## Background
A components maker with its own production lines and tool room wants a finished consumer product to fill them: a folding GPS camera quadcopter. It is for people who film holidays and walks and carry the aircraft in a jacket or day bag. Tooling can be spread over the volume, but each bought assembly adds cost that the maker cannot work down.

## Goals
- Fly for 0.3 h at an average of 30 W from a 7.4 V battery that the user changes by hand.
- Give thrust of at least 1.8 times the weight, for gusts and quick climbs.
- Carry two of the maker's 8.5 x 8.5 mm, 1080p camera modules, tilting together from level to 90° down at 60°/s.
- Hold position by satellite, and low over the ground without it.
- Sense obstacles ahead, behind and on both sides.
- Fold and unfold by hand, and stay open in flight.

## Constraints
- Volume: 100,000 a year.
- Take-off mass: under 250 g, the limit of the light drone class.
- Folded size, without propeller blades: at most 160 x 95 x 80 mm.
- Landing: 10 g taken on two feet, and 10 N pushed inward at the sole of one foot.
- Use: outdoors in dry weather, 0 to 40 °C.
- Charging: a standard USB-C cable, 5 V at up to 3 A, with no dock.
- Radio: the maker's existing handset, with control at 2.4 GHz and video at 5 GHz.
- Cost: about €60 for parts and labour, with one battery and without the handset.

---

## What 250 g and 18 minutes leave

I work with 220 g. Each rotor then lifts 0.54 N in hover. On a 119 mm disc the ideal power is 2.4 W a rotor. At an assumed 55% for the blades and 70% for motor and controller, four rotors take about 25 W. With 5 W for electronics that makes the 30 W of the brief.

Two 1,600 mAh cells in series hold 11.8 Wh. Using 80% gives 9.5 Wh / 30 W = 0.32 h. The cells weigh 66 g, so the rest must stay light. The pieces now add up to an estimated 231 g, which takes 25 x (231 / 220)^1.5 + 5 = 32 W and leaves 9.5 / 32 = 0.297 h. So 11 g must come out of the shells, deck and other mouldings of the body before release; thinner walls cost stiffness, and the hinge forks have to be tested with them. The model doesn't have this change yet: it still has the heavier mouldings.

A 10 g landing on two feet puts 0.22 x 9.81 x 10 / 2 = 11 N on each.

## Folding on two levels

| Choice | Taken | Weighed against it | Why it loses |
|---|---|---|---|
| Folded arms | front arms over rear arms | all in one plane, side by side | one more 11 mm beam a side: about 104 mm wide, limit 95 |
| Propeller | 119 mm | 90 mm | hover power rises by a third: about 15 min |
| Camera | one tilt servo | three-axis gimbal | two more actuators and frames, against the cost aim and the mass |
| Obstacle sensing | four emitters, one receiver under a conical mirror | four receivers | three more receivers to buy |

The tops of the front motors' bells stand at 49.5 mm above the ground and the rear ones' at 27. The rear arms fold forward first, through 121°; the front arms then fold back over them, through 115.5°. The front beams' undersides are at 35 mm, and the rear blade screws reach 32.

Open, the motor diagonal is 240 mm, and the front blades pass the hood with about 5 mm in plan. The different levels need long front legs and short rear feet, so that all four soles meet the ground.

## Rotors without gears

Hover needs an estimated 4.8 mN m at 8,700 rpm. The 1403 outrunner is rated at 6 mN m, with a peak of 10. Peak torque gives about 12,400 rpm, and (12,400 / 8,700)² = 2.0 times the hover thrust. At 2,500 rpm/V and 7.4 V the unloaded speed is 18,500 rpm, so no reducer is needed.

Two flanged 2 x 5 x 2.5 bearings carry a 2 mm shaft. A wave washer preloads them. The magnets clear the stator by only 0.2 mm, so the spigot that centres the magnet ring is turned in one chucking with the shaft's seat.

Each blade weighs about 0.65 g, centred 28 mm out. At 13,000 rpm it pulls 34 N, under 6 MPa over about 7 mm² of root. Lift, about 0.6 N centred some 30 mm beyond the root, bends it by roughly another 13 MPa. Unfilled PA6 yields at about 40 MPa when moist, so it carries both at first; fatigue has to be tested. It also fills the 0.3 mm edges. The blades swing on shoulder screws, and spinning pulls them straight.

## Hinges that click and hold

Each arm's eye turns on a 5 mm post, partly on the hull and partly on the top shell, closed by a screw. An O-ring takes up end play and adds friction. A steel leaf presses its nose into one of two notches in the eye. It lets go at about 0.09 N m; the motor's reaction is at most 0.01 N m. Steel does not creep while the arm stays in one position for months.

A push of about 1.2 N at the motor in the folding direction, plus the O-ring's friction, releases the arm. The opening direction ends on the edge of the arm's slot, in the hull for the front arms and in the top shell for the rear ones.

## The shallow rear root

The rear eye has only 7.6 mm of depth in its fork. Two ribs bring the root's section modulus to an estimated 40 mm³. Then 11 N x 70 mm / 40 mm³ = 19 MPa, against a yield of about 50 MPa for PC-ABS. The front root is 11.3 mm deep.

The front leg is hollow, 5.8 x 10.6 mm at the top. 10 N at the sole, 36 mm below, gives about 8 MPa, against the same 50 MPa. The hollow also houses a radio antenna, away from the boards.

## Camera and turret

A 2 g servo sits inside the head, and its output is screwed to the left cheek. An 8 g head 5 mm out of balance needs 0.4 mN m; the servo is rated at 10. Its gearing holds the angle. At the lowest point of its sweep the head clears the ground by 6 mm.

The turret's emitters flash in turn, so the single receiver can tell the directions apart. A third camera looks down through the belly for holding position low over the ground.

## Battery, air and leads

The battery slides in from the tail, under a deck that carries the flight board. An off-centre rib admits it one way up only, and ramps centre it to 0.06 mm a side before its contacts meet. A thumb latch holds it. The 15 A contacts carry 12 A at most. The USB-C socket is in the battery's front end, so it charges outside the aircraft.

Air enters by five slots under the chin, passes over the flight board and leaves by eight slots in the tail. The satellite board sits in the nose, away from the motor currents.

Three motor leads and two lamp leads run inside each arm, round the hinge sleeve and up through a slot in the eye. Camera and servo leads pass through the hollow right trunnion.

## Materials and processes at 100,000 a year

| Pieces | Material | Process | What it asks of the shape |
|---|---|---|---|
| Hull, top shell, deck, belly cover, button | ABS | injection moulding | arm slots open to the stepped seam |
| Arms, covers, battery case | PC-ABS | injection moulding | open channels with separate covers |
| Camera cradle, caps and head; turret | ABS | injection moulding | head parted through the tilt axis |
| Bezel | ABS | injection moulding, painted | plain frame |
| Eyes, panes, windows, lenses | PC | injection moulding | drafted edges |
| Blades | PA6 | injection moulding | two hands |
| Detent bows | 301 stainless | stamping and forming | one constant strip |
| Bell caps | A380 | die casting, turning, tapping | stock on the fits |
| Motor bases | 6061-T6 | turning, milling, tapping | one reamed bore for both bearings |
| Shafts | 420 stainless | heading, hardening, grinding | groove as wide as the wheel |
| Blade screws | C10C steel | heading, thread rolling | shoulder sets blade play |
| Boards | FR4 | etching, reflow | |
| Foam pieces | foam | die cutting | flat |

Stators, magnet rings, bearings, servo, cameras, cells, connectors, O-rings and small screws are bought.

## Assembly and opening

Motors go into the arms, then leads, lamps and covers. The hull takes the camera, belly cover, video and GPS boards, deck and flight board. The arms drop onto their posts, and the detent bows follow from above. The turret's lead is plugged in with the roof held 45 mm up; six screws from below then close the shells. Blades and battery come last. Service inside the body starts with the same six screws.

## Check against the brief

| Target | Verdict |
|---|---|
| 100,000 a year | the processes suit it; cavities, cycle times and assembly time are still to be worked out |
| Under 250 g | 220 g working mass; the pieces add up to an estimated 231 g; to be weighed |
| 160 x 95 x 80 mm folded | met: about 143 x 82 x 69, camera level, without blades |
| 0.3 h at 30 W, 7.4 V | 0.32 h calculated at 220 g, just under 0.3 h at 231 g: missed until the body is lighter, then to be tested |
| Thrust 1.8 times weight | 2.0 calculated, 1.9 at 231 g; to be tested |
| Tilt 90° at 60°/s | range met; speed against the leads' twist to be tested |
| Two 8.5 mm cameras | met: together 19.1 mm high, in 19.8 mm inside the head |
| Position and obstacle sensing | patch antenna, belly camera and turret windows are drawn; the four emitters and the infrared and satellite receivers aren't in the model yet and must be added to their boards; to be tested |
| Hand folding, stays open | 0.09 N m against 0.01; feel and wear to be tested |
| Battery changed by hand | thumb latch, freed by about 4 N; the contacts' pull to be tested |
| 10 g landing | 19 MPa at the rear root; fork and post to be tested |
| 10 N inward at a sole | 8 MPa in the front leg; hinge stop to be tested |
| Dry use, 0 to 40 °C | vents and bearings are unsealed, which dry use allows; heat to be tested; cold cells give less, so flight time at 0 °C must be worked out from their data |
| USB-C without a dock | socket fits, with the battery out; the step-up from 5 V to the cells' 8.4 V isn't shown and must be designed |
| 2.4 and 5 GHz | an antenna for each; range to be tested |
| €60 | not shown: parts and labour must be costed before release; the single servo and single receiver serve it |

Open until the maker answers: whether the rear arm, which is not proof against a fall from 0.5 m, must get a deeper root and fork; whether a picture that is not mechanically stabilised will do; and whether a switch must be added, as only pulling the battery isolates the power.

design.py (build123d, millimetres) builds the pieces and their assembly, and ends with product, the parts list, where each made piece names the folder of its shop programs. Its other words: bodies: what moves as one, the first standing still; joins: how the copies of a body hold; joints: a tree, each at 0 in the pose drawn; stops: copies that meet at the end of a range; cables: drawn only; order: each copy with the way it comes from, and how far; show: about six seconds of the product at work; bends: pressed aside as the other moves; limbs: a latch, tab or flap that bends as part of its piece; yearly: how many are made in a year; spec: the ratings, loads, sizes and flows of such a product; drives: what moves each axis; tools: tool points with their payload; balances: it walks, flies, swims or balances. Part 1 of 3:

FILE: design.py
"""Folding GPS camera quadcopter: four direct-drive rotors on folding arms, a tilting camera and an obstacle turret."""
import functools
import math
from typing import NamedTuple

from build123d import *


# ---------------------------------------------------------------- mouldings and their screws
SHELL_WALL, WALL, THIN_WALL, DRAFT, FINE_DRAFT = 1.3, 1.2, 1.0, 1.0, 0.6
PLAY = 0.1                                              # a side, between mouldings
SHELL_SCREW = dict(d=1.7, pilot=1.35, clear=1.9, head=3.6, boss=3.8)
SMALL_SCREW = dict(d=1.4, pilot=1.1, clear=1.6, head=3.0, boss=3.2)
SIDES = (1, -1)                                         # left, right

# ---------------------------------------------------------------- body; outlines are the left half, as (x, y, corner radius)
BELLY_Z, LOW_SEAM, CHIN_Z, HIGH_SEAM, CROWN_Z = 12, 16.5, 38.8, 46.6, 58
HALF_WIDTH, BULKHEAD_Y, TAIL_Y = 20.5, -55, 57
STEP_Y = (-13, -15.5)                                   # the seam climbs the flank between these
ROOF = [(-84, 49.6, 15, 49, 45), (-68, 52.3, 15, 51.4, 46), (-52, 54.4, 15, 53.5, 46), (-34, 55, 15, 54, 46),
        (-14, 53.7, 15, 52.6, 43), (10, 52.5, 14.6, 51.6, 41), (35, 51.4, 13.6, 50.7, 39.4), (60, 50.2, 12, 49.6, 37.6)]    # y, crown z, crease x and z, eaves z
EAVES_X, EAVES_SAG = 34, 0.4
HOOD = [(0, -79.9, 90), (16.4, -79, 5), (23.8, -73.6, 12), (28, -68, 5), (30.8, -50, 30), (31.4, -33, 8), (29, -27, 6), (20, STEP_Y[1], 0)]
CHIN = [(0, -75.9, 90), (15.2, -75, 5), (23, -71.8, 12), (27.1, -66.8, 5), (30, -50, 30), (30.4, -44, 0)]
TAIL_R = 5
FLANK = [(LOW_SEAM, HALF_WIDTH, HALF_WIDTH, TAIL_Y, TAIL_R), (31, 20.3, 19.1, 55, TAIL_R), (CROWN_Z, 19.95, 16.5, 45.6, 8.5)]      # z, front x, tail x, y and corner radius
TAIL_BEVEL, TAIL_BOW = [(0, 112), (50.6, 46.1), (CROWN_Z + 1, 34.6)], 6      # z and y in the middle; its curve in plan
SCOOP, SCOOP_END, SCOOP_FALL, SCOOP_BANK = (21, 22, 3), (40, 50), 6.5, 2.5      # the roof is dished ahead of a lip at the tail: size, y and z of its end, angle, run of its banks
BELLY, RIM_LAND = [(16.5, -44, 2), (16.5, 54, 4)], 1
SHOULDER = [(29.6, [(17, -53, 0), (20, -52, 1), (20.2, -46, 1), (20.2, -33, 1), (19.5, -30, 1), (17, -29, 0)]),
            (33.8, [(17, -54.4, 0), (23, -54.2, 1), (29.2, -48.5, 4), (29.8, -34, 4), (22, -28.2, 1), (17, -28, 0)]),
            (40.4, [(17, -54.8, 0), (28.4, -54.7, 1), (29.6, -49, 4), (30.2, -33.8, 4), (22.2, -27.9, 1), (17, -27.7, 0)])]
BULGE = [(8, 10.6, 0), (32.4, 33, 6), (31, 48.5, 8), (22, 54, 4), (8, 54, 0)]
BULGE_LEVELS = [(LOW_SEAM, 0), (26.8, 0.3), (29.4, 1.9), (30.2, 3.4)]       # z, inset
BULGE_FLOOR_Z = 15
GUSSET = [(29.8, [(18.9, 24.6, 0), (26, 32, 1), (25.4, 47, 1), (18.2, 51, 0)]), (34, [(18.9, 28, 0), (19.3, 30, 0.1), (18.7, 47, 0.1), (18.2, 48.5, 0)])]
EYE_AT, EYE_TURN, EYE_DEPTH, EYE_TOP, EYE_BROW_FALL = (21.9, -73.9), 43, 2.6, 47.8, 0.7
EYE_MOUTH, EYE_THROAT = (-6.4, 7.4, 39.9, 3.5), (-2.6, 6, 42.8, 2.4)       # from, to, sill z, corner radius
EYE_FLANGE = (0.8, 41.9, 1.1)                           # overlap, lower edge, thickness
NOSE_SCREW, NOSE_SEAT_Z = (23.5, -60.5), 41.3
BUTTON_Y, BUTTON_D, BUTTON_SEAT_Z, BUTTON_TOP, BUTTON_TRAVEL = -5, 8, 51.4, 53.3, 0.25
BUTTON_FLANGE_Z = BUTTON_SEAT_Z - 0.3                   # the button rides on the switch, clear of its seat
HATCH_W, HATCH_L, HATCH_Y, HATCH_SCREW = 28, 13.5, -35.75, (11, -37)
LIP_X, LIP_Y, LIP_Z = (17.6, 19), (-20.8, -3, 19), (14.4, 19.5, 30)      # backs the top shell's flank
REAR_VENTS_Y = (4, 12, 20, 28)                          # outside air for the battery's underside
INLETS, INLET_PITCH, INLET = 5, 3.2, (1.6, 10)          # cooling air enters under the chin and passes over the flight board
OUTLETS, OUTLET_PITCH, OUTLET, OUTLET_Z = 8, 3, (1.6, 4), 44.9          # and leaves by the tail
DOUBLER_X, DOUBLER_Y = 11.8, 48.4
BUTTON_STEM, BUTTON_GRIP = 4.3, 1.5                     # the stem is pressed so far onto the switch's plunger


# ---------------------------------------------------------------- arms, drawn along +X from the hinge, with z = 0 at the top of the bell
class Arm(NamedTuple):
    hinge: tuple        # x, y, z in the body
    angle: float        # open, from +X
    fold: float
    length: float       # hinge to motor
    offset: float       # of the beam from the hinge
    top: float
    root_top: float
    root_bottom: float
    step: float         # where the root ends; the rear root is 1 lower to pass under its fork
    heel: tuple         # the root's outer corner


FRONT = Arm((23.5, -40, 49.5), -29, 115.5, 78.5, -2.3, -2.1, -3.2, -14.5, 21, (2, -7.8))
REAR = Arm((25.5, 36, 27), 31.7, -121, 76.4, 4.2, -1.8, -2.8, -10.4, 15, (5, 9.7))
ARM_W, ARM_BOTTOM, ARM_EDGE_R, RAMP = 11, -14.5, 2, (19.5, 25)
ARM_SEAM = ARM_BOTTOM + WALL
POD_D, POD_TOP, MOTOR_SEAT = 20, -6.7, -10
KNUCKLE_D, SLEEVE_D, POST_D, STUB_H = 12.4, 7.2, 5, 4
POST_LEAD_IN, BORE_LEAD_IN = 0.5, 0.25
LEAD_R, LEAD_SLOT, LEAD_ARC = 4.35, 1.1, 60             # the leads' way through the knuckle
PLUG_GATE, PLUG_WINDOW = 1.6, 7.4                       # pass the loom's 6.6 x 1.2 plug at the knuckle and at the pod
ROOT_RIBS, ROOT_RIB_T = (0.9, 3.3), 1.4                 # in the rear arm's shallow root
COVER_SCREWS, COVER_SEAT, LIGHT_U = (31, 56), -10.2, 43.5
LIGHT_L, LIGHT_W, LIGHT_H = 13, 6.2, 1.6
LEG_TURN, LEG_TOP, LEG_SOLE = -27.5, (6.8, 12.6, 10.6), (8.3, 12.1, 6.6)       # inner and outer radius, width
LEG_KNEE_Z, LEG_CORE = -11, 30
FOOT_TOP, FOOT_SOLE, FOOT_OFFSET, FOOT_CORE = (5.2, 5.8), (4.2, 4.2), -1.2, 10
BOW_L, BOW_T, BOW_H, BOW_BACK, BOW_POCKET = 17.4, 0.25, 6, 7.4, 1.1      # a steel leaf, which does not creep
BOW_NOSE_R, BOW_SLANT, BOW_RAMP = 1.25, 50, 1.3         # outer radius of its bends, angle of its V, lead-in
NOTCH_AT, NOTCH_FLOOR, NOTCH_BACK = 6.8, 5.5, 4.8      # radii of the seated nose's centre, the V-notch's floor and the rib behind it
BOW_PRELOAD = 0.45                                      # play takes 0.2 of it; at 18 N/mm the detent lets go at about 0.09 N m, and the leaf is strained 0.6% at most
BOW_NOSE_AT = NOTCH_AT - BOW_PRELOAD
RING_BORE, RING_CORD, RING_ROOM = 4.8, 1.2, 0.88        # a greased O-ring, stretched onto the post, preloads and brakes the knuckle
SLEEVE_U, LOOM_SLEEVE = 24.4, (1.9, 5.7, 4)             # holds the leads ahead of the hinge
LOOM_Z, LOOM_PITCH, LOOM_SIDE, LOOM_FAN = -8.75, 0.82, 3.2, 11.5    # the leads lie one over another beside the bosses
ANTENNA, ANTENNA_DROP = (0.5, 4, 26), 31                # a strip on the leg's outer wall
BOW_RISE, BOW_GRIP = 1.4, 1.2                           # above the knuckle's underside; length in each pocket

# ---------------------------------------------------------------- motors (size 1403) and blades, z = 0 at the top of the bell
BELL_D, RING_ID, RING_TOP, RING_BOTTOM, MAGNET_ID, POLES = 18, 16.6, -1, -6.4, 14.4, 12
STATOR_D, STATOR_Z, STATOR_H, SLOTS = 14, -6, 3, 9
TUBE_D, TUBE_TOP, SEAT_D, FLANGE_D, FLANGE_TOP, BASE_BOTTOM = 6.5, -3.6, 7.4, 13.5, -7.6, -10.8
MOUNT_TURN, MOUNT_SEAT, MOUNT_HEAD, MOUNT_BOSS, MOUNT_RIB = 90, -12.9, 3, 5, 1.6          # the motor's screws clamp the cover too
MOUNT_PCD, MOUNT_THREAD, MOUNT_PITCH, MOUNT_TAP_DRILL = 10, 1.6, 0.35, 1.25               # 3 x M1.6
SHAFT_D, SHAFT_SEAT_D, SHAFT_SEAT_END, SHAFT_END, CLIP_GROOVE, CLIP_T = 2, 2.02, -2.6, -12.7, 1.5, 0.4      # groove for a DIN 6799 clip
BEARING_D, BEARING_W, BEARING_FLANGE, BEARING_LIP = 5, 2.5, 6.2, 0.6       # MF52ZZ
BEARING_SEAT_D = 4.99                                   # reamed for a light press
WAVE_D, WAVE_T, WAVE_FREE, WAVE_FITTED = 4, 0.06, 0.35, 0.2      # a bowed washer under the hub, crown on the inner ring, preloads both bearings and takes up the stack's 0.15
HUB_END, CLIP_Z = TUBE_TOP + BEARING_LIP + WAVE_FITTED, BASE_BOTTOM - BEARING_LIP - CLIP_T
SPIGOT_D, SPIGOT_L, SPIGOT_LEAD_IN = RING_ID - 0.02, 1.5, 0.2      # centres the magnet ring; turned in one chucking with the shaft's seat
LEAD_OUT_D, LEAD_OUT_R = 3, 6.2                         # notches in the base's flange for the leads, one for each hand of arm
GROOVE_Z = (CLIP_Z, CLIP_Z + 0.8)                       # as wide as a grinding wheel; the extra lies inside the bearing
SPOKE_W, SPOKE_H, HUB_D, PAD_D, PAD_TOP, PAD_BOTTOM = 1.4, 1.4, 4.6, 4.8, 0.8, -1.6
PIVOT_R, ROOT_D, ROOT_H, ROOT_BORE = 5.5, 5.8, 3, 2.6
SHOULDER_D, SHOULDER_H, BLADE_HEAD_D, BLADE_HEAD_H, BLADE_THREAD_L, BLADE_KEY = 2.5, 3.1, 4.2, 1.1, 2.3, 1.5
BLADE_HEAD_EDGE, BLADE_KEY_DEPTH = 0.35, 0.9
BLADE = [(6.2, 2.3, -2.3, 2.3, 8, 1.7), (9.5, 3.2, -3.2, 2.4, 16, 1.5), (13, 5, -4.9, 2.6, 18, 1.3), (17, 6.2, -6.6, 2.8, 18, 1.2), (22, 6.6, -7.9, 2.7, 17, 1.1),
         (28, 6.3, -8.5, 2.4, 16, 1.1), (35, 5.7, -8.2, 2, 15, 1.1), (42, 4.9, -7.4, 1.6, 13, 1), (49, 4, -6, 1.2, 11, 1), (54.5, 3.2, -4.5, 0.9, 10, 0.9),
         (59.3, 2.1, -2.6, 0.7, 9, 0.8)]                   # radius, leading and trailing edge, height, pitch, thickness
BLADE_EDGE, CAMBER = 0.3, 0.04
AEROFOIL = [(0, 0), (0.025, 0.42), (0.1, 0.76), (0.3, 1), (0.6, 0.85), (0.88, 0.42), (1, 0)]      # share of the chord, and of the thickness over the edges: a round nose and a fine tail
BLADE_SWING = (-132.5, 135)                             # back and forward, until the blades meet
ROTOR_ANGLES = {"front left": 46, "front right": 132, "rear left": 134, "rear right": 46}

# ---------------------------------------------------------------- camera; the head is drawn about its tilt axis, which is X
TILT_Y, TILT_Z, TILT_RANGE = -71.2, 21.8, 90
HEAD_W, HEAD_H, HEAD_WAIST, HEAD_FRONT, HEAD_BACK, HEAD_BACK_R = 22.2, 23.2, 7, 10.4, 11.6, 8
FACE = [(7.1, -11, 3.2), (8.2, 11, 2.4)]                # (x, z, corner radius)
BEZEL_T, BEZEL_BAR, PANE_T = 1.2, 1.1, 1
LENS_Z, LENS_D, LENS_L, MODULE_W, MODULE_H = 5.3, 5, 2, 8.5, 4.8
TRUNNION_D, TRUNNION_BORE, TRUNNION_END = 6.4, 4.2, 12.7
HEAD_SCREWS = ((7.4, 7.4), (-7.4, -7.4))
SERVO_X, SERVO_Y, SERVO_T, HORN_D, HORN_FLATS, HORN_END = (-6.5, 7), (-3.1, 10.3), 6.2, 3.4, 2.2, 17.8
CHEEK_X, CHEEK_W, CHEEK_R, CHEEK_SCREW_Z, CHEEK_TONGUE = 15.5, 8, 8.5, 5, (-7.1, -6.1)
CHEEK_CEILING, CHEEK_BLOCK, HORN_SEAT_W = 3.2, 4, 3
CRADLE_BACK, CRADLE_W, CRADLE_Z, CRADLE_T = -55.35, 40.4, (17.4, 38.5), 1.5
CRADLE_SCREW, CRADLE_PEG = (7, 35.8), (7, 20.3)
CABLE_PORT, HULL_PORT_W = (5.2, 6), 8.4                 # pass the cameras' 5 x 3.5 plugs and the servo's 5 x 2.8

# ---------------------------------------------------------------- obstacle turret, drawn about its own upright axis
TURRET_Y, TURRET_SEAT, TURRET_BOTTOM, TURRET_TOP = -31, 55.3, 58.4, 67.6
TURRET = [(8.6, -13.6, 2.5), (12.6, -9.8, 2.5), (12.6, 9.8, 2.5), (8.6, 13.6, 2.5)]
LUG_X, LUG_W, LUG_TOP = 15, 11.5, 66.2
SENSOR_Z, SENSOR_D, WINDOW_T, SKYLIGHT_D = 62.4, 5.6, 1.15, 4.6
NECK_D, NECK_SCREW_X, NECK_KEY, TURRET_BOARD_Z = 13, 4.3, (5.4, 10.6), 60.8      # the key's hollow passes the lead's 8 x 2.8 plug
SKYLIGHT_RISE, MIRROR_D = 1.3, 3.2                      # a 45 degree cone in the skylight turns level echoes down to the receiver
SKYLIGHT_LEDGE = 0.5                                    # wide and high; it seats under the cap, clear of the receiver
BAFFLE_T, SHROUD, HOOD_W, HOOD_BACK = 1.1, (8.7, 7), 4.2, 7.8     # light-tight walls round the receiver and each emitter
TURRET_SCREWS = ((7.4, 8.4), (-7.4, -8.4))

# ---------------------------------------------------------------- battery, deck and boards
PACK_W, PACK_Y, PACK_Z, LID_T = 30, (-20, 55.5), (13.5, 37), 1.1
CELL, CELL_Y = (27, 62, 9.6), 23
PARTITION_Y, PARTITION_TOP, BOARD_PLAY = -9.25, 32.5, 0.05      # a wall between the cells and their board
TAB_NOTCH_W, TAB_SILLS = 5, (PARTITION_TOP, 27, 22)     # the plus, middle and minus tab cross it at these heights, clear of each other and of the receptacle's pins
LATCH_W, LATCH_T, LATCH_ROOT, LATCH_TIP, LATCH_GAP, LATCH_RAKE, LATCH_SWING = 14, 1.7, 34.5, 60.5, 0.9, 3.2, 5      # a leaf over the closed lid
BARB_W, BARB_Y, BARB_BITE, CATCH_Z, CATCH_END = 10, 47.2, 0.7, (40.65, 42.2), 49.4      # about 4 N on the tab frees it
FINGER_NOTCH, GRIP_RIBS = (15, 9), (49.5, 51.8, 54.1)
KEY_X, KEY_Y, KEY_H = (13.4, 14.6), (-18.4, 0), 1.4     # an off-centre rib: the battery goes in one way up only
GUIDE_Y, GUIDE_PLAY = (-11, -3), 0.06                   # ramps centre the battery before its contacts meet
CONTACT_X, CONTACT_Z, CONTACT_T, CONTACT_H, CONTACT_TIP, CONTACT_TAIL = 2.5, 31, 0.8, 4.7, -13.5, -27.8
CONTACT_EYE, CONTACT_EYE_Y, CONTACT_FUNNEL = 1.1, -26, 0.6
PLUG_W, PLUG_H, PLUG_Y, PLUG_FLANGE = 10, 7, (-24.2, -20.3), 1.4       # the blades' housing
STOP_Y, STOP_GUSSET_X, STOP_TOE_Y = -20.1, 5.5, -28.5   # the hull's cross wall takes the battery's weight in a crash
CELL_PAD = (20, 30, 3.2)                                # as cut; the lid squeezes it by a third
BAROMETER_FOAM, COLLAR_T, COLLAR_BORE = (5.6, 5.6, 2), 1.5, 3.4
THERMISTOR, THERMISTOR_AT = (3.6, 8, 0.5), (9.5, 32)    # on the upper cell, far from the charger
PACK_BOARD_Y, USB_Z = -11.2, 20.5
TUNNEL_W, DECK_Y, DECK_Z, TUNNEL_TOP = 30.6, (-22.3, 47.6), (25.5, 38.5), 37.3
DECK_SCREWS = ((12, -25.6), (18.6, 49.2))
BOARD_T, SMALL_BOARD_T = 1.0, 0.8
FLIGHT_BOARD, FLIGHT_Y, FLIGHT_Z, FLIGHT_SCREWS = (31, 68), 10, 41.8, ((11.8, -19), (11.8, 40))
GROMMET_WAIST, GROMMET_D, GROMMET_LIP = 3.8, 5, 0.8
GROMMET_POST, GROMMET_SQUEEZE, WASHER_HEAD = 2.7, 0.2, (4.8, 0.4)      # the screw seats on a post through the grommet
GROMMET_SEAT = FLIGHT_Z + BOARD_T + GROMMET_LIP - GROMMET_SQUEEZE
LEAD_GUARDS_Y, LEAD_GUARD_X = (28.9, 39.9), 17.35       # ribs beside the rear arms' leads
BAROMETER_AT, SWITCH_H, SWITCH_BODY, PLUNGER_D = (-9, -4), 5, 3, 2.5
VIDEO_BOARD, VIDEO_Y, VIDEO_Z = (28, 22), -41.5, 22
VIDEO_LEDGE_X = (2.2, 3.5)
GPS_BOARD, GPS_Y, GPS_Z, GPS_SCREW_X, PATCH = (27, 19), -65.5, 44, 11, (15, 4)
TURRET_BOARD, PACK_BOARD, PACK_BOARD_Z = (21, 22.4), (27, 20.6), 24.8


# ================================================================ outlines and drafted features
def slope(angle):
    return math.tan(math.radians(angle))


def polar(r, angle):
    return r * math.cos(math.radians(angle)), r * math.sin(math.radians(angle))


def both(half):
    """A whole outline from its left half."""
    return list(half) + [(-x, y, r) for x, y, r in reversed(half) if x]


def sided(corners, side):
    return [(side * x, y, r) for x, y, r in corners]


def twins(x, y):
    return [(x, y), (-x, y)]


def oblong(w, h, r=0.0, x=0.0, y=0.0):
    return [(x + i * w / 2, y + j * h / 2, r) for i, j in ((1, -1), (1, 1), (-1, 1), (-1, -1))]


def span(x0, x1, y0, y1, r=0.0):
    return oblong(abs(x1 - x0), abs(y1 - y0), r, (x0 + x1) / 2, (y0 + y1) / 2)


def turns(corners):
    """Each corner with the directions into and out of it, and its radius."""
    points = [Vector(x, y) for x, y, _ in corners]
    return [(p, (p - points[k - 1]).normalized(), (points[(k + 1) % len(points)] - p).normalized(), corners[k][2]) for k, p in enumerate(points)]


def inset(corners, by):
    """The outline moved inward, with concentric corners."""
    hand = math.copysign(1, sum(a[0] * b[1] - a[1] * b[0] for a, b in zip(corners, corners[1:] + corners[:1])))
    moved = []
    for p, a, b, r in turns(corners):
        q = p + Vector(-a.Y - b.Y, a.X + b.X) * (hand * by / (1 + a.dot(b)))
        moved.append((q.X, q.Y, r and max(r - by * hand * math.copysign(1, a.cross(b).Z), 0.2)))
    return moved


def plan(corners, z=0.0, on=Plane.XY):
    """The sketch of an outline, at height z over a plane."""
    bends = []
    for p, a, b, r in turns(corners):
        half = math.radians(a.get_angle(b)) / 2
        bends.append((p - a * r * math.tan(half), p + (b - a).normalized() * r * (1 / math.cos(half) - 1), p + b * r * math.tan(half)) if r else (p,))
    edges = []
    for bend, after in zip(bends, bends[1:] + bends[:1]):
        edges += [Edge.make_three_point_arc(*bend)] if len(bend) > 1 else []
        edges.append(Edge.make_line(bend[-1], after[0]))
    return on.offset(z).location * Face(Wire(edges))


class Stack(BasePartObject):
    """A ruled body through outlines, given as (z, corners)."""

    def __init__(self, levels, on=Plane.XY, mode=Mode.ADD):
        super().__init__(Solid.make_loft([plan(c, z, on).outer_wire() for z, c in levels], ruled=True), mode=mode)


class Pad(Stack):
    """An outline drawn from z0 to z1, narrowing by its draft: a wall, rib or pocket."""

    def __init__(self, corners, z0, z1, draft=DRAFT, on=Plane.XY, mode=Mode.ADD):
        super().__init__([(z0, corners), (z1, inset(corners, abs(z1 - z0) * slope(draft)))], on, mode)


class Post(BasePartObject):
    """A boss or cored hole, d across at z0, narrowing to z1 by its draft."""

    def __init__(self, d, z0, z1, draft=FINE_DRAFT, on=Plane.XY, mode=Mode.ADD):
        h, foot = abs(z1 - z0), Plane((0, 0, z0), x_dir=(1, 0, 0), z_dir=(0, 0, z1 - z0))
        solid = Solid.make_cone(d / 2, d / 2 - h * slope(draft), h, foot) if draft else Solid.make_cylinder(d / 2, h, foot)
        super().__init__(on.location * solid, mode=mode)


def across(profile, reach=150.0):
    """A side view (y, z) drawn right across in X."""
    return Solid.extrude(plan([(y, z, 0) for y, z in profile], -reach, Plane.YZ), (2 * reach, 0, 0))


def lengthwise(profile, reach=60.0):
    """A side view (x, z) drawn right across in Y."""
    return Solid.extrude(plan([(x, z, 0) for x, z in profile], reach, Plane.XZ), (0, 2 * reach, 0))


CUT, KEEP = Mode.SUBTRACT, Mode.INTERSECT
AHEAD = Plane.XZ                                        # heights over this plane run toward the nose


def arm_place(arm, side):
    x, y, z = arm.hinge
    return Location((side * x, y, z), (0, 0, arm.angle if side > 0 else 180 - arm.angle))


def on_arm(arm, side, u, v, z=0.0):
    """Where a point of an arm lies in the body."""
    return tuple((arm_place(arm, side) * Pos(u, side * v, z)).position)


def stop_line(arm, u):
    """A point of the slot's edge that the open arm bears on."""
    return (*on_arm(arm, 1, u, arm.heel[1])[:2], 0)


def knuckle_z(arm):
    """The faces of the shells that the knuckle runs between."""
    return arm.hinge[2] + arm.root_bottom - PLAY, arm.hinge[2] + arm.root_top + PLAY


def bow_ends(arm, side):
    """The middles of the two pockets of a detent bow."""
    return [(side * (arm.hinge[0] - BOW_BACK + BOW_POCKET / 2), arm.hinge[1] + end * (BOW_L - BOW_GRIP) / 2) for end in (1, -1)]


def bow_z(arm):
    return knuckle_z(arm)[0] + BOW_RISE


# ================================================================ top shell
@functools.cache
def roof(wall=0.0):
    """All that lies under the roof: a crowned middle band between two sloping facets."""
    sections = []
    for y, crown, x, crease, eaves in ROOF:
        crown, crease, eaves = crown - wall, crease - 1.03 * wall, eaves - 1.15 * wall
        sections.append(Wire([Edge.make_three_point_arc((-x, y, crease), (0, y, crown), (x, y, crease)),
                              Edge.make_three_point_arc((x, y, crease), ((x + EAVES_X) / 2, y, (crease + eaves) / 2 + EAVES_SAG), (EAVES_X, y, eaves)),
                              *Wire.make_polygon([(EAVES_X, y, eaves), (EAVES_X, y, 0), (-EAVES_X, y, 0), (-EAVES_X, y, eaves)], close=False).edges(),
                              Edge.make_three_point_arc((-EAVES_X, y, eaves), (-(x + EAVES_X) / 2, y, (crease + eaves) / 2 + EAVES_SAG), (-x, y, crease))]))
    return Solid.make_loft(sections)


@functools.cache
def top_form(wall=0.0):
    """The top shell as a solid; with a wall, the room inside it."""
    rake = (STEP_Y[1] - STEP_Y[0]) / (HIGH_SEAM - LOW_SEAM)
    flank = [(z - wall * (z == LOW_SEAM), both([(x0 - wall, STEP_Y[0] + rake * (z - LOW_SEAM) - 5 * wall, 0), (x1 - wall, y1 - 1.1 * wall, r - wall)])) for z, x0, x1, y1, r in FLANK]
    bevel = [(z - wall, both([(40, -100, 0), (40, y - TAIL_BOW - wall / 2, 0), (0, y - wall / 2, 120)])) for z, y in TAIL_BEVEL]
    with BuildPart() as form:
        Stack(flank)
        Pad(inset(both(HOOD), wall), HIGH_SEAM - wall, CROWN_Z - 1, 3 - 2 * bool(wall))
        add(roof(wall), mode=KEEP)
        Stack(bevel, mode=KEEP)
        dish = inset(oblong(*SCOOP, y=-SCOOP[1] / 2), -0.2 * wall)
        with Locations(Pos(0, *SCOOP_END) * Rot(-SCOOP_FALL, 0, 0)):
            Stack([(-wall, dish), (3 - wall, inset(dish, -3 * SCOOP_BANK))], mode=CUT)
        for side in SIDES:
            Stack([(z - wall * (1, 0.4, 0.8, 1)[k], sided(inset(BULGE, by + wall * (1, 1, 0.7, 0.3)[k]), side)) for k, (z, by) in enumerate(BULGE_LEVELS)])
    return form.part


def eye_frame(side):
    """Across the eye, up, and out of it."""
    return Plane((side * EYE_AT[0], EYE_AT[1], 0), x_dir=(*polar(1, side * EYE_TURN), 0), z_dir=(*polar(1, side * EYE_TURN - 90), 0))


def eye_outline(size, side, top=EYE_TOP):
    x0, x1, sill, r = size
    return sided([(x0, sill, r), (x1, sill, r), (x1 + 0.2, top - EYE_BROW_FALL, 0), (x0 - 0.2, top, 0)], side)


def eye_socket(side):
    with BuildPart() as socket:
        Stack([(-EYE_DEPTH - 0.05, eye_outline(EYE_THROAT, side)), (1.4, eye_outline(EYE_MOUTH, side))], eye_frame(side))
        lap, low, t = EYE_FLANGE                                                    # groove for the lens's flange
        with Locations(eye_frame(side).location * Rot(-90, 0, 0)):
            Pad(sided(span(EYE_THROAT[0] - lap - PLAY, EYE_THROAT[1] + lap + PLAY, EYE_DEPTH, EYE_DEPTH + t + PLAY), side), low, EYE_TOP - 0.3, -FINE_DRAFT)
    return socket.part


def rear_slot(side):
    with BuildPart() as slot:
        Pad(sided([(21, 30, 0), (28, 21, 0), (50, 21, 0), stop_line(REAR, 32), stop_line(REAR, 1)], side), LOW_SEAM - 1, knuckle_z(REAR)[1] + 0.2, FINE_DRAFT)
    return slot.part


def tail_opening():
    with BuildPart() as opening:
        Stack([(z, span(-x, x, DECK_Y[1] - 2, TAIL_Y + 8)) for z, x in ((LOW_SEAM - 1, TUNNEL_W / 2 + 0.4), (TUNNEL_TOP, TUNNEL_W / 2))])
        Pad(span(-LATCH_W / 2 - 0.6, LATCH_W / 2 + 0.6, DECK_Y[1] - 2, TAIL_Y + 8), TUNNEL_TOP, CATCH_Z[0] + BARB_BITE + 0.25)      # the latch's way
        Pad(span(KEY_X[0] - 0.3, KEY_X[1] + 0.4, DECK_Y[1] - 2, TAIL_Y + 8), TUNNEL_TOP, TUNNEL_TOP + KEY_H)                          # the key's
    return opening.part


def tail_outlets():
    with BuildPart() as outlets:
        with Locations((0, 0, OUTLET_Z)), GridLocations(OUTLET_PITCH, 0, OUTLETS, 1):
            Pad(oblong(*OUTLET, 0.6), -TAIL_Y + 4, -TAIL_Y + 10.5, 0, AHEAD)
    return outlets.part


def make_top_shell():
    with BuildPart() as bosses:
        for arm in (FRONT, REAR):
            under, over = knuckle_z(arm)
            collar, top = over - PLAY + RING_ROOM, CROWN_Z if arm is FRONT else BULGE_LEVELS[2][0]
            with Locations(*twins(*arm.hinge[:2])):
                Post(SLEEVE_D, collar, top, -FINE_DRAFT)                            # squeezes the O-ring
                Post(POST_D, collar, under + STUB_H + POST_LEAD_IN)                 # hinge post
                Post(POST_D - 0.2, under + STUB_H + POST_LEAD_IN, under + STUB_H, 35)
                Post(SHELL_SCREW["pilot"] + 0.1, under + STUB_H, over + 2, mode=CUT)
        with Locations(*twins(*NOSE_SCREW)):
            Post(SHELL_SCREW["boss"], NOSE_SEAT_Z + WALL, CROWN_Z, -FINE_DRAFT)
            Post(SHELL_SCREW["pilot"], NOSE_SEAT_Z, NOSE_SEAT_Z + 6.8, 0, mode=CUT)
        for side in SIDES:                                                          # pins that keep the detent bows down
            with Locations(*bow_ends(FRONT, side)):
                Post(1.5, bow_z(FRONT) + BOW_H + PLAY, CROWN_Z, -FINE_DRAFT)
        with Locations((0, BUTTON_Y)):
            Post(BUTTON_D + 3, BUTTON_SEAT_Z, CROWN_Z, -DRAFT)
        with Locations((0, TURRET_Y)):
            Post(NECK_D, TURRET_SEAT - 2, CROWN_Z, -DRAFT)
        add(roof(WALL / 2), mode=KEEP)
    with BuildPart() as doublers:                                                   # carry the rear forks' load round the corners of the battery's opening
        for side in SIDES:
            Pad(span(side * DOUBLER_X, side * HALF_WIDTH, DOUBLER_Y, TAIL_Y), TUNNEL_TOP, OUTLET_Z, -DRAFT)
        add(top_form(WALL / 2), mode=KEEP)
    with BuildPart() as shell:
        add(top_form())
        for side in SIDES:
            Stack([(z, sided(corners, side)) for z, corners in GUSSET])
        add(top_form(SHELL_WALL), mode=CUT)
        add(doublers.part)
        add([rear_slot(1), rear_slot(-1), tail_opening(), tail_outlets(), eye_socket(1), eye_socket(-1)], mode=CUT)
        add(bosses.part)
        for side in SIDES:
            with Locations(*bow_ends(REAR, side)):
                Stack([(bow_z(REAR) + BOW_H + PLAY, oblong(1.2, 1.2)), (BULGE_LEVELS[2][0], oblong(1.4, 1.4)), (44, oblong(0.3, 1.9, x=-side * 0.8))])
        with Locations((0, TURRET_Y)):                                              # seat, keyed hole and screws of the turret
            Post(NECK_D - 0.4, TURRET_SEAT, TURRET_SEAT - 1.6, -20)
            Pad(oblong(*NECK_KEY, 1), TURRET_SEAT - 3, CROWN_Z, 0, mode=CUT)
        with Locations(*twins(NECK_SCREW_X, TURRET_Y)):
            Post(SMALL_SCREW["clear"], TURRET_SEAT - 3, CROWN_Z, 0, mode=CUT)
        with Locations((0, BUTTON_Y)):
            Post(BUTTON_D + 3 * PLAY, BUTTON_SEAT_Z - 1, CROWN_Z, 0, mode=CUT)
            Post(BUTTON_D + 1, BUTTON_SEAT_Z, BUTTON_SEAT_Z + 0.5, 45, mode=CUT)
    return shell.part


# ================================================================ hull
@functools.cache
def hull_form(wall=0.0):
    """The hull as a solid; with a wall, the room inside it."""
    x, lean = HALF_WIDTH - wall, (HIGH_SEAM - LOW_SEAM) * slope(FINE_DRAFT)
    with BuildPart() as form:
        rim = both([(x, BULKHEAD_Y + 1.2 * wall, 2), (x, TAIL_Y - wall, TAIL_R - wall)])
        Stack([(BELLY_Z + wall, inset(both(BELLY), 0.4 * wall)), (LOW_SEAM - RIM_LAND + 0.6 * wall, inset(rim, 0.02)), (LOW_SEAM, rim)])
        Stack([(LOW_SEAM, both([(x, BULKHEAD_Y + wall, 2), (x, STEP_Y[0] + 5 * wall, 0)])),
               (HIGH_SEAM + wall, both([(x + lean, BULKHEAD_Y + wall - lean, 2), (x + lean, STEP_Y[1] + 5 * wall, 0)]))])
        brow = HOOD[:len(CHIN) - 1] + [(31, -44, 0)]
        Stack([(CHIN_Z + wall, inset(both(CHIN), wall)), (HIGH_SEAM + wall, inset(both(brow), 0.85 * wall))])
        for side in SIDES:
            Stack([(z + (1.1, 0.9, 1)[k] * wall, sided([(px - wall * (px > 18), py + wall * (1 if py < -40 else -1), r) for px, py, r in corners], side)) for k, (z, corners) in enumerate(SHOULDER)])
    return form.part


def front_slot(side):
    with BuildPart() as slot:
        Pad(sided([stop_line(FRONT, -1.5), stop_line(FRONT, 32), (50, -27.3, 0), (18.4, -27.3, 0)], side), knuckle_z(FRONT)[0] - PLAY, CROWN_Z, -FINE_DRAFT)
    return slot.part


def tunnel_mouth():
    with BuildPart() as mouth:
        Pad(span(-TUNNEL_W / 2, TUNNEL_W / 2, PACK_Y[1] - 5, TAIL_Y + 5), BELLY_Z + SHELL_WALL, LOW_SEAM + 1, -DRAFT)
    return mouth.part


def hull_counterbores(grow=0.0):
    """The wells for the screw heads and the belly cover, all open to the underside."""
    with BuildPart() as wells:
        for at, seat in [(arm.hinge[:2], knuckle_z(arm)[0] - WALL) for arm in (FRONT, REAR)] + [(NOSE_SCREW, NOSE_SEAT_Z)]:
            with Locations(*twins(*at)):
                Post(SHELL_SCREW["head"] + grow, seat + grow, seat - 4, -FINE_DRAFT)
        Pad(oblong(HATCH_W, HATCH_L, 2, y=HATCH_Y), BELLY_Z - 1, BELLY_Z + 2 * WALL, 0)
    return wells.part


def bulkhead_ports():
    """Holes for the cradle's screws and pegs and for the camera's cables."""
    with BuildPart() as ports:
        for at, d in ((CRADLE_SCREW, SMALL_SCREW["clear"]), (CRADLE_PEG, 2 + PLAY)):
            with Locations(*[(x, 0, z) for x, z in twins(*at)]):
                Post(d, -BULKHEAD_Y + 2, -BULKHEAD_Y - 2, 0, AHEAD)
        Pad(oblong(HULL_PORT_W, CABLE_PORT[1], 0.6, (HULL_PORT_W - CABLE_PORT[0]) / 2 - CHEEK_X, TILT_Z), -BULKHEAD_Y + 2, -BULKHEAD_Y - 2, 0, AHEAD)
    return ports.part


def flank_lip(side):
    """A lip along the low seam, with a gusset that ties it to the tall wall."""
    (ahead, toe, behind), (foot, top, peak) = LIP_Y, LIP_Z
    with BuildPart() as lip:
        Pad(sided(span(*LIP_X, ahead, behind), side), foot, top, FINE_DRAFT)
        Stack([(z, sided(inset(span(*LIP_X, ahead, y), by), side)) for z, y, by in ((top - 1, toe, 0.08), (peak, STEP_Y[0] + 1, 0.2))])
        Stack([(z, sided(span(LIP_X[1] - 0.6, HALF_WIDTH - 0.6, ahead + by, STEP_Y[0] - 3 * by), side)) for z, by in ((LOW_SEAM - 0.5, 0.1), (peak, 0.45))])
    return lip.part


def battery_stop():
    """A cross wall with gussets; it ties the deck's front posts to floor and flanks, and shuts the contacts' housing in."""
    floor, top, (post_x, post_y) = BELLY_Z + WALL / 2, DECK_Z[0], DECK_SCREWS[0]
    with BuildPart() as stop:
        Pad(span(-HALF_WIDTH, HALF_WIDTH, STOP_Y - WALL, STOP_Y), top, floor, -FINE_DRAFT)
        Pad(span(0.5 - PLUG_W / 2, PLUG_W / 2 - 0.5, STOP_Y - WALL, STOP_Y), top, CONTACT_Z - PLUG_H / 2)
        for side in SIDES:
            for x, crest in ((STOP_GUSSET_X, STOP_Y - 2), (post_x, post_y)):
                Stack([(z, span(side * x - t / 2, side * x + t / 2, y, STOP_Y - WALL / 2)) for z, t, y in ((floor, WALL + 0.1, STOP_TOE_Y), (top - 0.5, THIN_WALL, crest))])
    return stop.part


def make_hull():
    floor = BELLY_Z + WALL / 2
    with BuildPart() as fittings:
        for side in SIDES:
            for arm in (FRONT, REAR):                                               # pillars with the pockets of the detent bows
                for end, (x, y) in zip((1, -1), bow_ends(arm, side)):
                    Pad(oblong(3.9, 2.8, 0.4, x, y + end * 0.8), bow_z(arm) + BOW_H, floor, -FINE_DRAFT)
                    Pad(oblong(BOW_POCKET, BOW_GRIP + 1 + PLAY, 0, x, y - end * 0.5), bow_z(arm), CROWN_Z, -FINE_DRAFT, mode=CUT)
                    if arm is FRONT:
                        Pad(span(x, side * HALF_WIDTH, y + end * 0.2, y + end * 1.5), SHOULDER[0][0], floor, -FINE_DRAFT)
            Pad(span(side * HATCH_SCREW[0], side * HALF_WIDTH, HATCH_SCREW[1] - 0.6, HATCH_SCREW[1] + 0.6), VIDEO_Z - 1.5, floor, -FINE_DRAFT)
            Pad(span(side * VIDEO_LEDGE_X[0], side * VIDEO_LEDGE_X[1], BULKHEAD_Y, VIDEO_Y - VIDEO_BOARD[1] / 2 + 1.2), VIDEO_Z, floor, -FINE_DRAFT)     # ledges for the video board
            Pad(span(side * 8.5, side * 10, PACK_Y[0], PACK_Y[1] - 3), PACK_Z[0], floor, 0)                                        # battery rails
            x, y = DECK_SCREWS[1]                                                   # ties the deck's rear post to the pillar ahead of it
            Pad(span(side * (x - WALL / 2), side * (x + WALL / 2), bow_ends(REAR, side)[0][1] + 1.5, y), bow_z(REAR) + BOW_H - 0.3, floor, -FINE_DRAFT)
            eye = eye_frame(side).location * Location((0, 0, 0), (-90, 0, 0))
            with Locations(eye):                                                    # walls of the eye's socket
                Pad(span(-side * 6.6, side * 8, -1, EYE_DEPTH + EYE_FLANGE[2] + 1.1, 1), HIGH_SEAM, CHIN_Z, -FINE_DRAFT)
        for at, top in [(at, DECK_Z[0]) for at in DECK_SCREWS] + [(HATCH_SCREW, VIDEO_Z)]:
            with Locations(*twins(*at)):
                Post(SMALL_SCREW["boss"], top, floor, -FINE_DRAFT)
        with Locations(*twins(GPS_SCREW_X, GPS_Y)):
            Post(SMALL_SCREW["boss"], GPS_Z, CHIN_Z, -FINE_DRAFT)
        with Locations(*twins(*NOSE_SCREW)):
            Post(SHELL_SCREW["head"] + 2, NOSE_SEAT_Z + WALL, CHIN_Z, -FINE_DRAFT)
        with Locations(*twins(*FRONT.hinge[:2])):
            Post(SLEEVE_D, knuckle_z(FRONT)[0], SHOULDER[0][0], -FINE_DRAFT)
        add(battery_stop())
        add(hull_form(WALL / 2).fuse(across([(20, LOW_SEAM), (52, LOW_SEAM), (52, 30), (20, 30)])), mode=KEEP)
    with BuildPart() as hull:
        add(hull_form())
        for side in SIDES:                                                          # floors of the rear forks
            Stack([(LOW_SEAM, sided(BULGE, side)), (BULGE_FLOOR_Z, sided(inset(BULGE, 0.7), side))])
        with Locations(*twins(*REAR.hinge[:2])):
            Post(SHELL_SCREW["head"] + 2.2, BULGE_FLOOR_Z, BULGE_FLOOR_Z - 1.2, 5)
        add(hull_form(SHELL_WALL), mode=CUT)
        add([front_slot(1), front_slot(-1)], mode=CUT)
        add([fittings.part, flank_lip(1), flank_lip(-1)])
        for arm in (FRONT, REAR):
            under = knuckle_z(arm)[0]
            with Locations(*twins(*arm.hinge[:2])):
                Post(POST_D, under, under + STUB_H - POST_LEAD_IN)
                Post(POST_D - 0.1, under + STUB_H - POST_LEAD_IN, under + STUB_H, 35)
                Post(SHELL_SCREW["clear"] + PLAY, under + STUB_H, under - 2, 0.7, mode=CUT)
        with Locations(*twins(*NOSE_SCREW)):
            Post(SHELL_SCREW["clear"], HIGH_SEAM, CHIN_Z, 0, mode=CUT)
        for at, top, depth in [(at, DECK_Z[0], 6) for at in DECK_SCREWS] + [(HATCH_SCREW, VIDEO_Z, 8), ((GPS_SCREW_X, GPS_Y), GPS_Z, 3.8)]:
            with Locations(*twins(*at)):
                Post(SMALL_SCREW["pilot"] + PLAY / 2, top, top - depth, mode=CUT)
        with Locations(*[(0, y) for y in REAR_VENTS_Y]):
            Pad(oblong(13, 1.6, 0.7), BELLY_Z - 1, BELLY_Z + 2, 0, mode=CUT)
        with Locations((0, GPS_Y)), GridLocations(INLET_PITCH, 0, INLETS, 1):
            Pad(oblong(*INLET, 0.7), CHIN_Z - 1, CHIN_Z + 2, 0, mode=CUT)
        w, reach = FINGER_NOTCH                                                     # a finger grips the battery here, against the thumb on its latch
        Pad(span(-w / 2, w / 2, PACK_Y[1] - reach, TAIL_Y + 5, 4), BELLY_Z - 1, BELLY_Z + 2, 0, mode=CUT)
        add([tunnel_mouth(), hull_counterbores(), bulkhead_ports(), eye_socket(1), eye_socket(-1)], mode=CUT)
    return hull.part


def make_eye(side=1):
    """A dark domed lens on a flange, drawn across, up and out of its socket."""
    lap, low, t = EYE_FLANGE
    seat = -EYE_DEPTH - PLAY / 2
    with BuildPart() as eye:
        Pad(span(EYE_THROAT[0] - lap, EYE_THROAT[1] + lap, low, EYE_TOP - 0.4, 0.4), seat, seat - t)
        lens = [(x, y, r or 0.8) for x, y, r in inset(eye_outline(EYE_THROAT, 1, EYE_TOP - 0.45), PLAY)]
        Stack([(seat, lens), (-EYE_DEPTH + 0.5, inset(lens, 0.1)), (-EYE_DEPTH + 1.1, inset(lens, 0.55))])
        if side < 0:
            mirror(about=Plane.YZ, mode=Mode.REPLACE)
    return eye.part


def make_left_eye():
    return make_eye(1)


def make_right_eye():
    return make_eye(-1)


def make_belly_cover():
    """Vents, and the window and pocket of the downward camera"""
    inside = BELLY_Z + WALL
    with BuildPart() as cover:
        Pad(inset(oblong(HATCH_W, HATCH_L, 2, y=HATCH_Y), PLAY), inside, BELLY_Z)
        Pad(oblong(MODULE_W + 2.8, MODULE_W + 2.8, 1, y=HATCH_Y), inside, inside + 5.5)
        Pad(oblong(MODULE_W + PLAY, MODULE_W + PLAY, 0, y=HATCH_Y), inside, inside + 6, -FINE_DRAFT, mode=CUT)
        with Locations((0, HATCH_Y)):
            Post(LENS_D + 1, BELLY_Z, inside, 0, mode=CUT)
        with Locations(*twins(*HATCH_SCREW)):
            Post(SMALL_SCREW["head"] + 2, inside, inside + WALL)
            Post(SMALL_SCREW["head"], BELLY_Z, inside, 0, mode=CUT)
            Post(SMALL_SCREW["clear"], BELLY_Z, inside + WALL, 0, mode=CUT)
        with Locations(*twins(9.6, HATCH_Y + 2.7), *twins(9.6, HATCH_Y + 4.9), *twins(9.6, HATCH_Y - 4.9)):
            Pad(oblong(5.4, 1.1, 0.5), BELLY_Z, inside, 0, mode=CUT)
    return cover.part


def make_belly_window():
    """The clear plate under the downward camera"""
    with BuildPart() as window:
        Pad(oblong(MODULE_W - PLAY, MODULE_W - PLAY, 0.6), 0, PANE_T)
        Post(LENS_D + 1 - PLAY, 0, -0.8)
    return window.part


def make_power_button():
    """A cap with a captive flange, on a stem that is pressed onto the switch's plunger."""
    plunger_top = FLIGHT_Z + BOARD_T + SWITCH_H
    with BuildPart() as button:
        Post(BUTTON_D, BUTTON_FLANGE_Z, BUTTON_TOP, DRAFT)
        chamfer(button.edges().sort_by(Axis.Z)[-1], 0.3)
        Post(BUTTON_D + 2, BUTTON_FLANGE_Z, BUTTON_FLANGE_Z - THIN_WALL)
        Post(BUTTON_D - 2 * THIN_WALL, BUTTON_FLANGE_Z - THIN_WALL, BUTTON_TOP - WALL, DRAFT, mode=CUT)
        Post(BUTTON_STEM, BUTTON_TOP - WALL, plunger_top - BUTTON_GRIP)
        Post(PLUNGER_D - 0.04, plunger_top - BUTTON_GRIP, plunger_top, 0, mode=CUT)
        Post(PLUNGER_D - 0.8, plunger_top, BUTTON_TOP - WALL, mode=CUT)
    return button.part


def bow_vee():
    """The radius of the bow's middle line at its bends, and the height and half width of its V to their corners."""
    r = BOW_NOSE_R - BOW_T / 2
    rise = BOW_BACK - BOW_T / 2 - BOW_NOSE_AT + r / math.cos(math.radians(BOW_SLANT))
    return r, rise, rise / slope(BOW_SLANT)


def make_detent_bow():
    """A greased leaf spring beside the hinge's axis, whose nose presses into the knuckle's notches"""
    (r, rise, half), back, tip = bow_vee(), BOW_T / 2 - BOW_BACK, BOW_NOSE_R - BOW_NOSE_AT
    with BuildPart() as bow:
        with BuildSketch():
            with BuildLine():
                FilletPolyline((back, -BOW_L / 2), (back, -half), (back + rise, 0), (back, half), (back, BOW_L / 2), radius=r)
            trace(line_width=BOW_T)
        extrude(amount=BOW_H, dir=(0, 0, 1))
        add(lengthwise([(tip - BOW_RAMP, 0), (tip + PLAY, 0), (tip + PLAY, BOW_RAMP + PLAY)]), mode=CUT)      # leads the nose down over the knuckle's rim
    return bow.part


# ================================================================ deck and battery
def deck_form(wall=0.0):
    """The battery tunnel as a solid; with a wall, the room inside it."""
    half = TUNNEL_W / 2 + WALL - wall
    with BuildPart() as form:
        Pad(span(-half, half, DECK_Y[0] + wall, DECK_Y[1] + 3 * wall), DECK_Z[1] - wall, DECK_Z[0] - wall, -FINE_DRAFT)
    return form.part


def plug_notch():
    """In the deck's front wall, open below: the contacts' housing slides up into it."""
    with BuildPart() as notch:
        Pad(span(-PLUG_W / 2 - 1.5 * PLAY, PLUG_W / 2 + 1.5 * PLAY, DECK_Y[0] - 1, DECK_Y[0] + 2), DECK_Z[0], CONTACT_Z + PLUG_H / 2 + PLAY / 2, FINE_DRAFT)
    return notch.part


def key_way(grow=0.0):
    """The groove along the tunnel's roof for the battery's key."""
    with BuildPart() as way:
        Pad(span(KEY_X[0] - 0.3 - grow, KEY_X[1] + 0.3 + grow, DECK_Y[0] + WALL - grow, DECK_Y[1] + 1), TUNNEL_TOP, TUNNEL_TOP + KEY_H + grow)
    return way.part


def latch_way(grow=0.0):
    """The gap in the tunnel's roof, and under the catch, that the latch stands in."""
    with BuildPart() as way:
        Pad(span(-LATCH_W / 2 - 0.5 - grow, LATCH_W / 2 + 0.5 + grow, LATCH_ROOT - 3.2 - grow, CATCH_END + 1), TUNNEL_TOP - 0.5, CATCH_Z[0] + grow)
    return way.part

def make_deck():
    """The battery tunnel, which carries the flight board"""
    low, top = DECK_Z
    wall_x, catch_x = TUNNEL_W / 2 + WALL, LATCH_W / 2 + 0.5 + WALL
    with BuildPart() as deck:
        add(deck_form())
        Pad(span(KEY_X[0] - 0.3 - WALL, wall_x, DECK_Y[0], DECK_Y[1]), top, top + KEY_H)
        for side in SIDES:                                                          # ears
            (x0, y0), (x1, y1) = DECK_SCREWS
            Pad(oblong(5, 6, 1.5, side * x0, y0 + 0.8), low, low + WALL)
            Pad(span(side * (TUNNEL_W / 2 + 0.3), side * (x1 + 2), y1 - 3.9, y1 + 2, 1), low, low + WALL)
            for y in LEAD_GUARDS_Y:                                                 # keep the top shell's flank off the leads as it comes down
                Stack([(z, span(side * (wall_x - 0.5), side * x, y - t / 2, y + t / 2))
                       for z, x, t in ((low, LEAD_GUARD_X + 0.15, WALL), (top - 1.5, LEAD_GUARD_X, 0.95), (top - 0.1, wall_x - 0.1, 0.9))])
        add(deck_form(WALL), mode=CUT)
        for side in SIDES:                                                          # centring ramps
            x = PACK_W / 2 + GUIDE_PLAY
            Pad(sided([(wall_x - 0.5, DECK_Y[0] + 0.5, 0), (wall_x - 0.5, GUIDE_Y[1], 0), (TUNNEL_W / 2 + 0.1, GUIDE_Y[1], 0), (x, GUIDE_Y[0], 0), (x, DECK_Y[0] + 0.5, 0)], side),
                TUNNEL_TOP, TUNNEL_TOP - 4, FINE_DRAFT)
        for at in DECK_SCREWS:
            with Locations(*twins(*at)):
                Post(SMALL_SCREW["clear"], low, low + WALL, 0, mode=CUT)
        for at in FLIGHT_SCREWS:
            with Locations(*twins(*at)):
                Post(GROMMET_D - 0.4, FLIGHT_Z - GROMMET_LIP, top, -FINE_DRAFT)
                Post(GROMMET_POST, FLIGHT_Z - GROMMET_LIP, GROMMET_SEAT)
                Post(SMALL_SCREW["pilot"], GROMMET_SEAT, top + 0.2, mode=CUT)       # blind, so that no point reaches the battery
        with Locations((0, 4.5)), GridLocations(12, 11, 2, 4):                      # lightening holes
            Pad(oblong(9, 7, 2), TUNNEL_TOP, top, 0, mode=CUT)
        for side in SIDES:                                                          # the latch's catch: a bridge on two cheeks
            Pad(span(side * (catch_x - WALL - 0.2), side * catch_x, BARB_Y - 2.6, CATCH_END), TUNNEL_TOP, CATCH_Z[1], FINE_DRAFT)
        Pad(span(0.5 - catch_x, catch_x - 0.5, BARB_Y + 3 * PLAY, CATCH_END - PLAY), CATCH_Z[0], CATCH_Z[1], 0)
        add([plug_notch(), key_way(), latch_way()], mode=CUT)
    return deck.part


def pack_outline():
    return both([(PACK_W / 2, PACK_Y[0], 1.6), (PACK_W / 2, PACK_Y[1], 2)])


def pack_ports():
    """Windows for the blades and for the charging plug."""
    with BuildPart() as ports:
        for w, h, r, z in ((9, 6, 0.5, CONTACT_Z), (12.4, 6.6, 2.5, USB_Z)):
            Pad(oblong(w, h, r, 0, z), -PACK_Y[0] + 1, -PACK_Y[0] - 2, 0, AHEAD)
    return ports.part


def make_battery_tub():
    """The case of the two cells and their board"""
    low, rim = PACK_Z[0], PACK_Z[1] - LID_T
    floor, wall_x = low + THIN_WALL / 2, PACK_W / 2 - 0.6
    ahead, behind = PACK_BOARD_Y - BOARD_T - BOARD_PLAY, PACK_BOARD_Y + BOARD_PLAY
    with BuildPart() as tub:
        Pad(pack_outline(), rim, low, FINE_DRAFT)
        Pad(inset(pack_outline(), THIN_WALL), rim, low + THIN_WALL, FINE_DRAFT, mode=CUT)
        Pad(span(-wall_x, wall_x, PARTITION_Y - WALL / 2, PARTITION_Y + WALL / 2), floor, PARTITION_TOP, FINE_DRAFT)
        for (x, _), sill in zip(CELL_TABS[1:], TAB_SILLS[1:]):                      # notches for the middle and the minus tab
            Pad(oblong(TAB_NOTCH_W, 2 * WALL, 0, x, PARTITION_Y), sill, rim, -DRAFT, mode=CUT)
        for side in SIDES:                                                          # grooves for the board
            lip_x, edge_x = PACK_W / 2 - 2.3, PACK_BOARD[0] / 2 + BOARD_PLAY
            groove = [(lip_x, ahead - WALL), (wall_x, ahead - WALL), (wall_x, PARTITION_Y), (lip_x, PARTITION_Y), (lip_x, behind), (edge_x, behind), (edge_x, ahead), (lip_x, ahead)]
            Pad([(side * x, y, 0) for x, y in groove], floor, low + 14, FINE_DRAFT)
        with Locations(*[(0, y) for y in GRIP_RIBS]):                               # for the finger that pulls it out
            Pad(oblong(FINGER_NOTCH[0] - 5, 1.1, 0.4), low, low - 0.8, 10)
        add(pack_ports(), mode=CUT)
    return tub.part


def latch_z(y):
    """The underside of the latch's leaf."""
    return PACK_Z[1] + LATCH_GAP + (y - LATCH_ROOT) * slope(LATCH_RAKE)


def make_battery_lid():
    """A closed lid with the key and the thumb latch on top of it"""
    top, under, barb_top = PACK_Z[1], PACK_Z[1] - LID_T, CATCH_Z[0] + BARB_BITE
    heel, board_top = LATCH_ROOT - LATCH_T, PACK_BOARD_Z + PACK_BOARD[1] / 2 + BOARD_PLAY
    with BuildPart() as lid:
        Pad(pack_outline(), under, top)
        for side in SIDES:
            x = PACK_W / 2 - THIN_WALL - PLAY                                       # locating tongues
            Pad(span(side * (x - 0.9), side * x, PACK_BOARD_Y + 3, PACK_Y[1] - 3), under, under - 1)
            with Locations((side * (x - 3.2), PACK_BOARD_Y - BOARD_T / 2)):         # forks that hold the board's upper edge
                Pad(oblong(2, BOARD_T + 2 * THIN_WALL), under, board_top - 0.7)
                Pad(oblong(3, BOARD_T + 2 * BOARD_PLAY), board_top, board_top - 0.7, -15, mode=CUT)
        Pad(span(*KEY_X, *KEY_Y, 0.5), top, top + KEY_H)
        add(across([(heel - 0.5, top), (LATCH_ROOT, top), (LATCH_ROOT, latch_z(LATCH_ROOT)), (LATCH_TIP, latch_z(LATCH_TIP)),
                    (LATCH_TIP, latch_z(LATCH_TIP) + LATCH_T), (heel + 0.3, latch_z(heel + 0.3) + LATCH_T)], LATCH_W / 2))
        add(across([(BARB_Y - 3.4, latch_z(BARB_Y - 3.4) + LATCH_T - PLAY), (BARB_Y, latch_z(BARB_Y) + LATCH_T - PLAY), (BARB_Y, barb_top), (BARB_Y - 0.6, barb_top)], BARB_W / 2))
        for back, h in ((0.7, 0.8), (3, 0.3), (5.3, 0.3)):                          # thumb ribs, the one at the tip a lip to pull on
            y = LATCH_TIP - back
            Pad(oblong(LATCH_W - 2, 1, 0.3, y=y), latch_z(y) + LATCH_T - PLAY, latch_z(y) + LATCH_T + h)
    return lid.part


def make_cell_pad():
    """Keeps the cells down and lets them swell"""
    with BuildPart() as pad:
        Box(*CELL_PAD, align=(Align.CENTER, Align.CENTER, Align.MIN))
    return pad.part


# ================================================================ arms
def beam_outline(arm):
    """The beam, whose outer side runs from its heel to a tangent on the knuckle."""
    hand, (u, v) = math.copysign(1, arm.offset), arm.heel
    touch = polar(KNUCKLE_D / 2 - 0.25, math.degrees(math.atan2(v, u) + hand * math.acos(KNUCKLE_D / 2 / math.hypot(u, v))))
    inner = arm.offset - hand * ARM_W / 2
    return [(*touch, 0), (u, v, 0), (arm.length, v, 0), (arm.length, inner, 0), (-3, inner, 0)]


def heel_outline(arm):
    """The wedge that trims the beam's root."""
    (x, y, _), heel, *_, back = beam_outline(arm)
    one, other = ((x + 2 * (u - x), y + 2 * (v - y), 0) for u, v, _ in (heel, back))
    return [(x, y, 0), one, (2 * arm.length, *one[1:]), (2 * arm.length, *other[1:]), other]


def underside(arm, rise=0.0):
    """The side view of an arm's underside; the rear arm's climbs to its fork."""
    return [(-20, arm.root_bottom + rise), *[(RAMP[0] + 0.3 * rise, arm.root_bottom + rise), (RAMP[1] + 0.3 * rise, ARM_BOTTOM + rise)] * (arm is REAR), (120, ARM_BOTTOM + rise)]


def below(arm, rise):
    return lengthwise(underside(arm, rise) + [(120, -80), (-20, -80)])


def leg_section(size, wall=0.0):
    inner, outer, w = size
    return inset(span(inner, outer, -w / 2, w / 2, 1.3), wall)


def at_motor(arm, turn=0.0):
    return Location((arm.length, arm.offset), (0, 0, turn))


@functools.cache
def arm_form(arm, wall=0.0):
    """The arm as a solid; with a wall, the room inside it."""
    low, under_motor = ARM_SEAM - wall, MOTOR_SEAT - wall
    with BuildPart() as form:
        with BuildSketch(Plane.YZ.offset(-KNUCKLE_D / 2)) as section:
            with Locations((arm.offset, low)):
                Trapezoid(ARM_W - 2 * wall, arm.top - wall - low, 90 - DRAFT, align=(Align.CENTER, Align.MIN))
            fillet(section.vertices().group_by(Axis.Y)[-1], ARM_EDGE_R - wall)
        extrude(amount=arm.length + KNUCKLE_D / 2)
        Pad(inset(heel_outline(arm), wall), low, 0, mode=KEEP)
        add(lengthwise([(-20, arm.root_top - wall), (arm.step, arm.root_top - wall), (arm.step + 2, arm.top + 0.3 - wall), (arm.step + 2, 5), (-20, 5)]), mode=CUT)
        with Locations(at_motor(arm)):
            Post(BELL_D + 1 + 2 * wall, under_motor if wall else POD_TOP, 5, DRAFT if wall else -DRAFT, mode=CUT)
            Post(POD_D - 2 * wall, low, under_motor if wall else POD_TOP, DRAFT)
        Post(KNUCKLE_D - 1.8 * wall, low, arm.root_top - wall, DRAFT)
        if arm is FRONT:
            with Locations(at_motor(arm, LEG_TURN)):                                # the knee over the leg
                knee = leg_section((LEG_TOP[0] - 2, *LEG_TOP[1:]), wall)
                Stack([(low, knee), (LEG_KNEE_Z - wall / 2, inset(knee, 0.05))] + [(POD_TOP - 0.4, leg_section((5, POD_D / 2 - 0.3, LEG_TOP[2] - 2)))] * (not wall))
    return form.part


def lead_angle(arm):
    """Where the leads leave the knuckle: inside the body, open or folded."""
    return 180 - arm.angle - arm.fold / 2


def notch_turns(arm):
    """Where the detent's nose meets the knuckle: open, folded."""
    return [Rot(0, 0, 180 - arm.angle - fold) for fold in (0, arm.fold)]
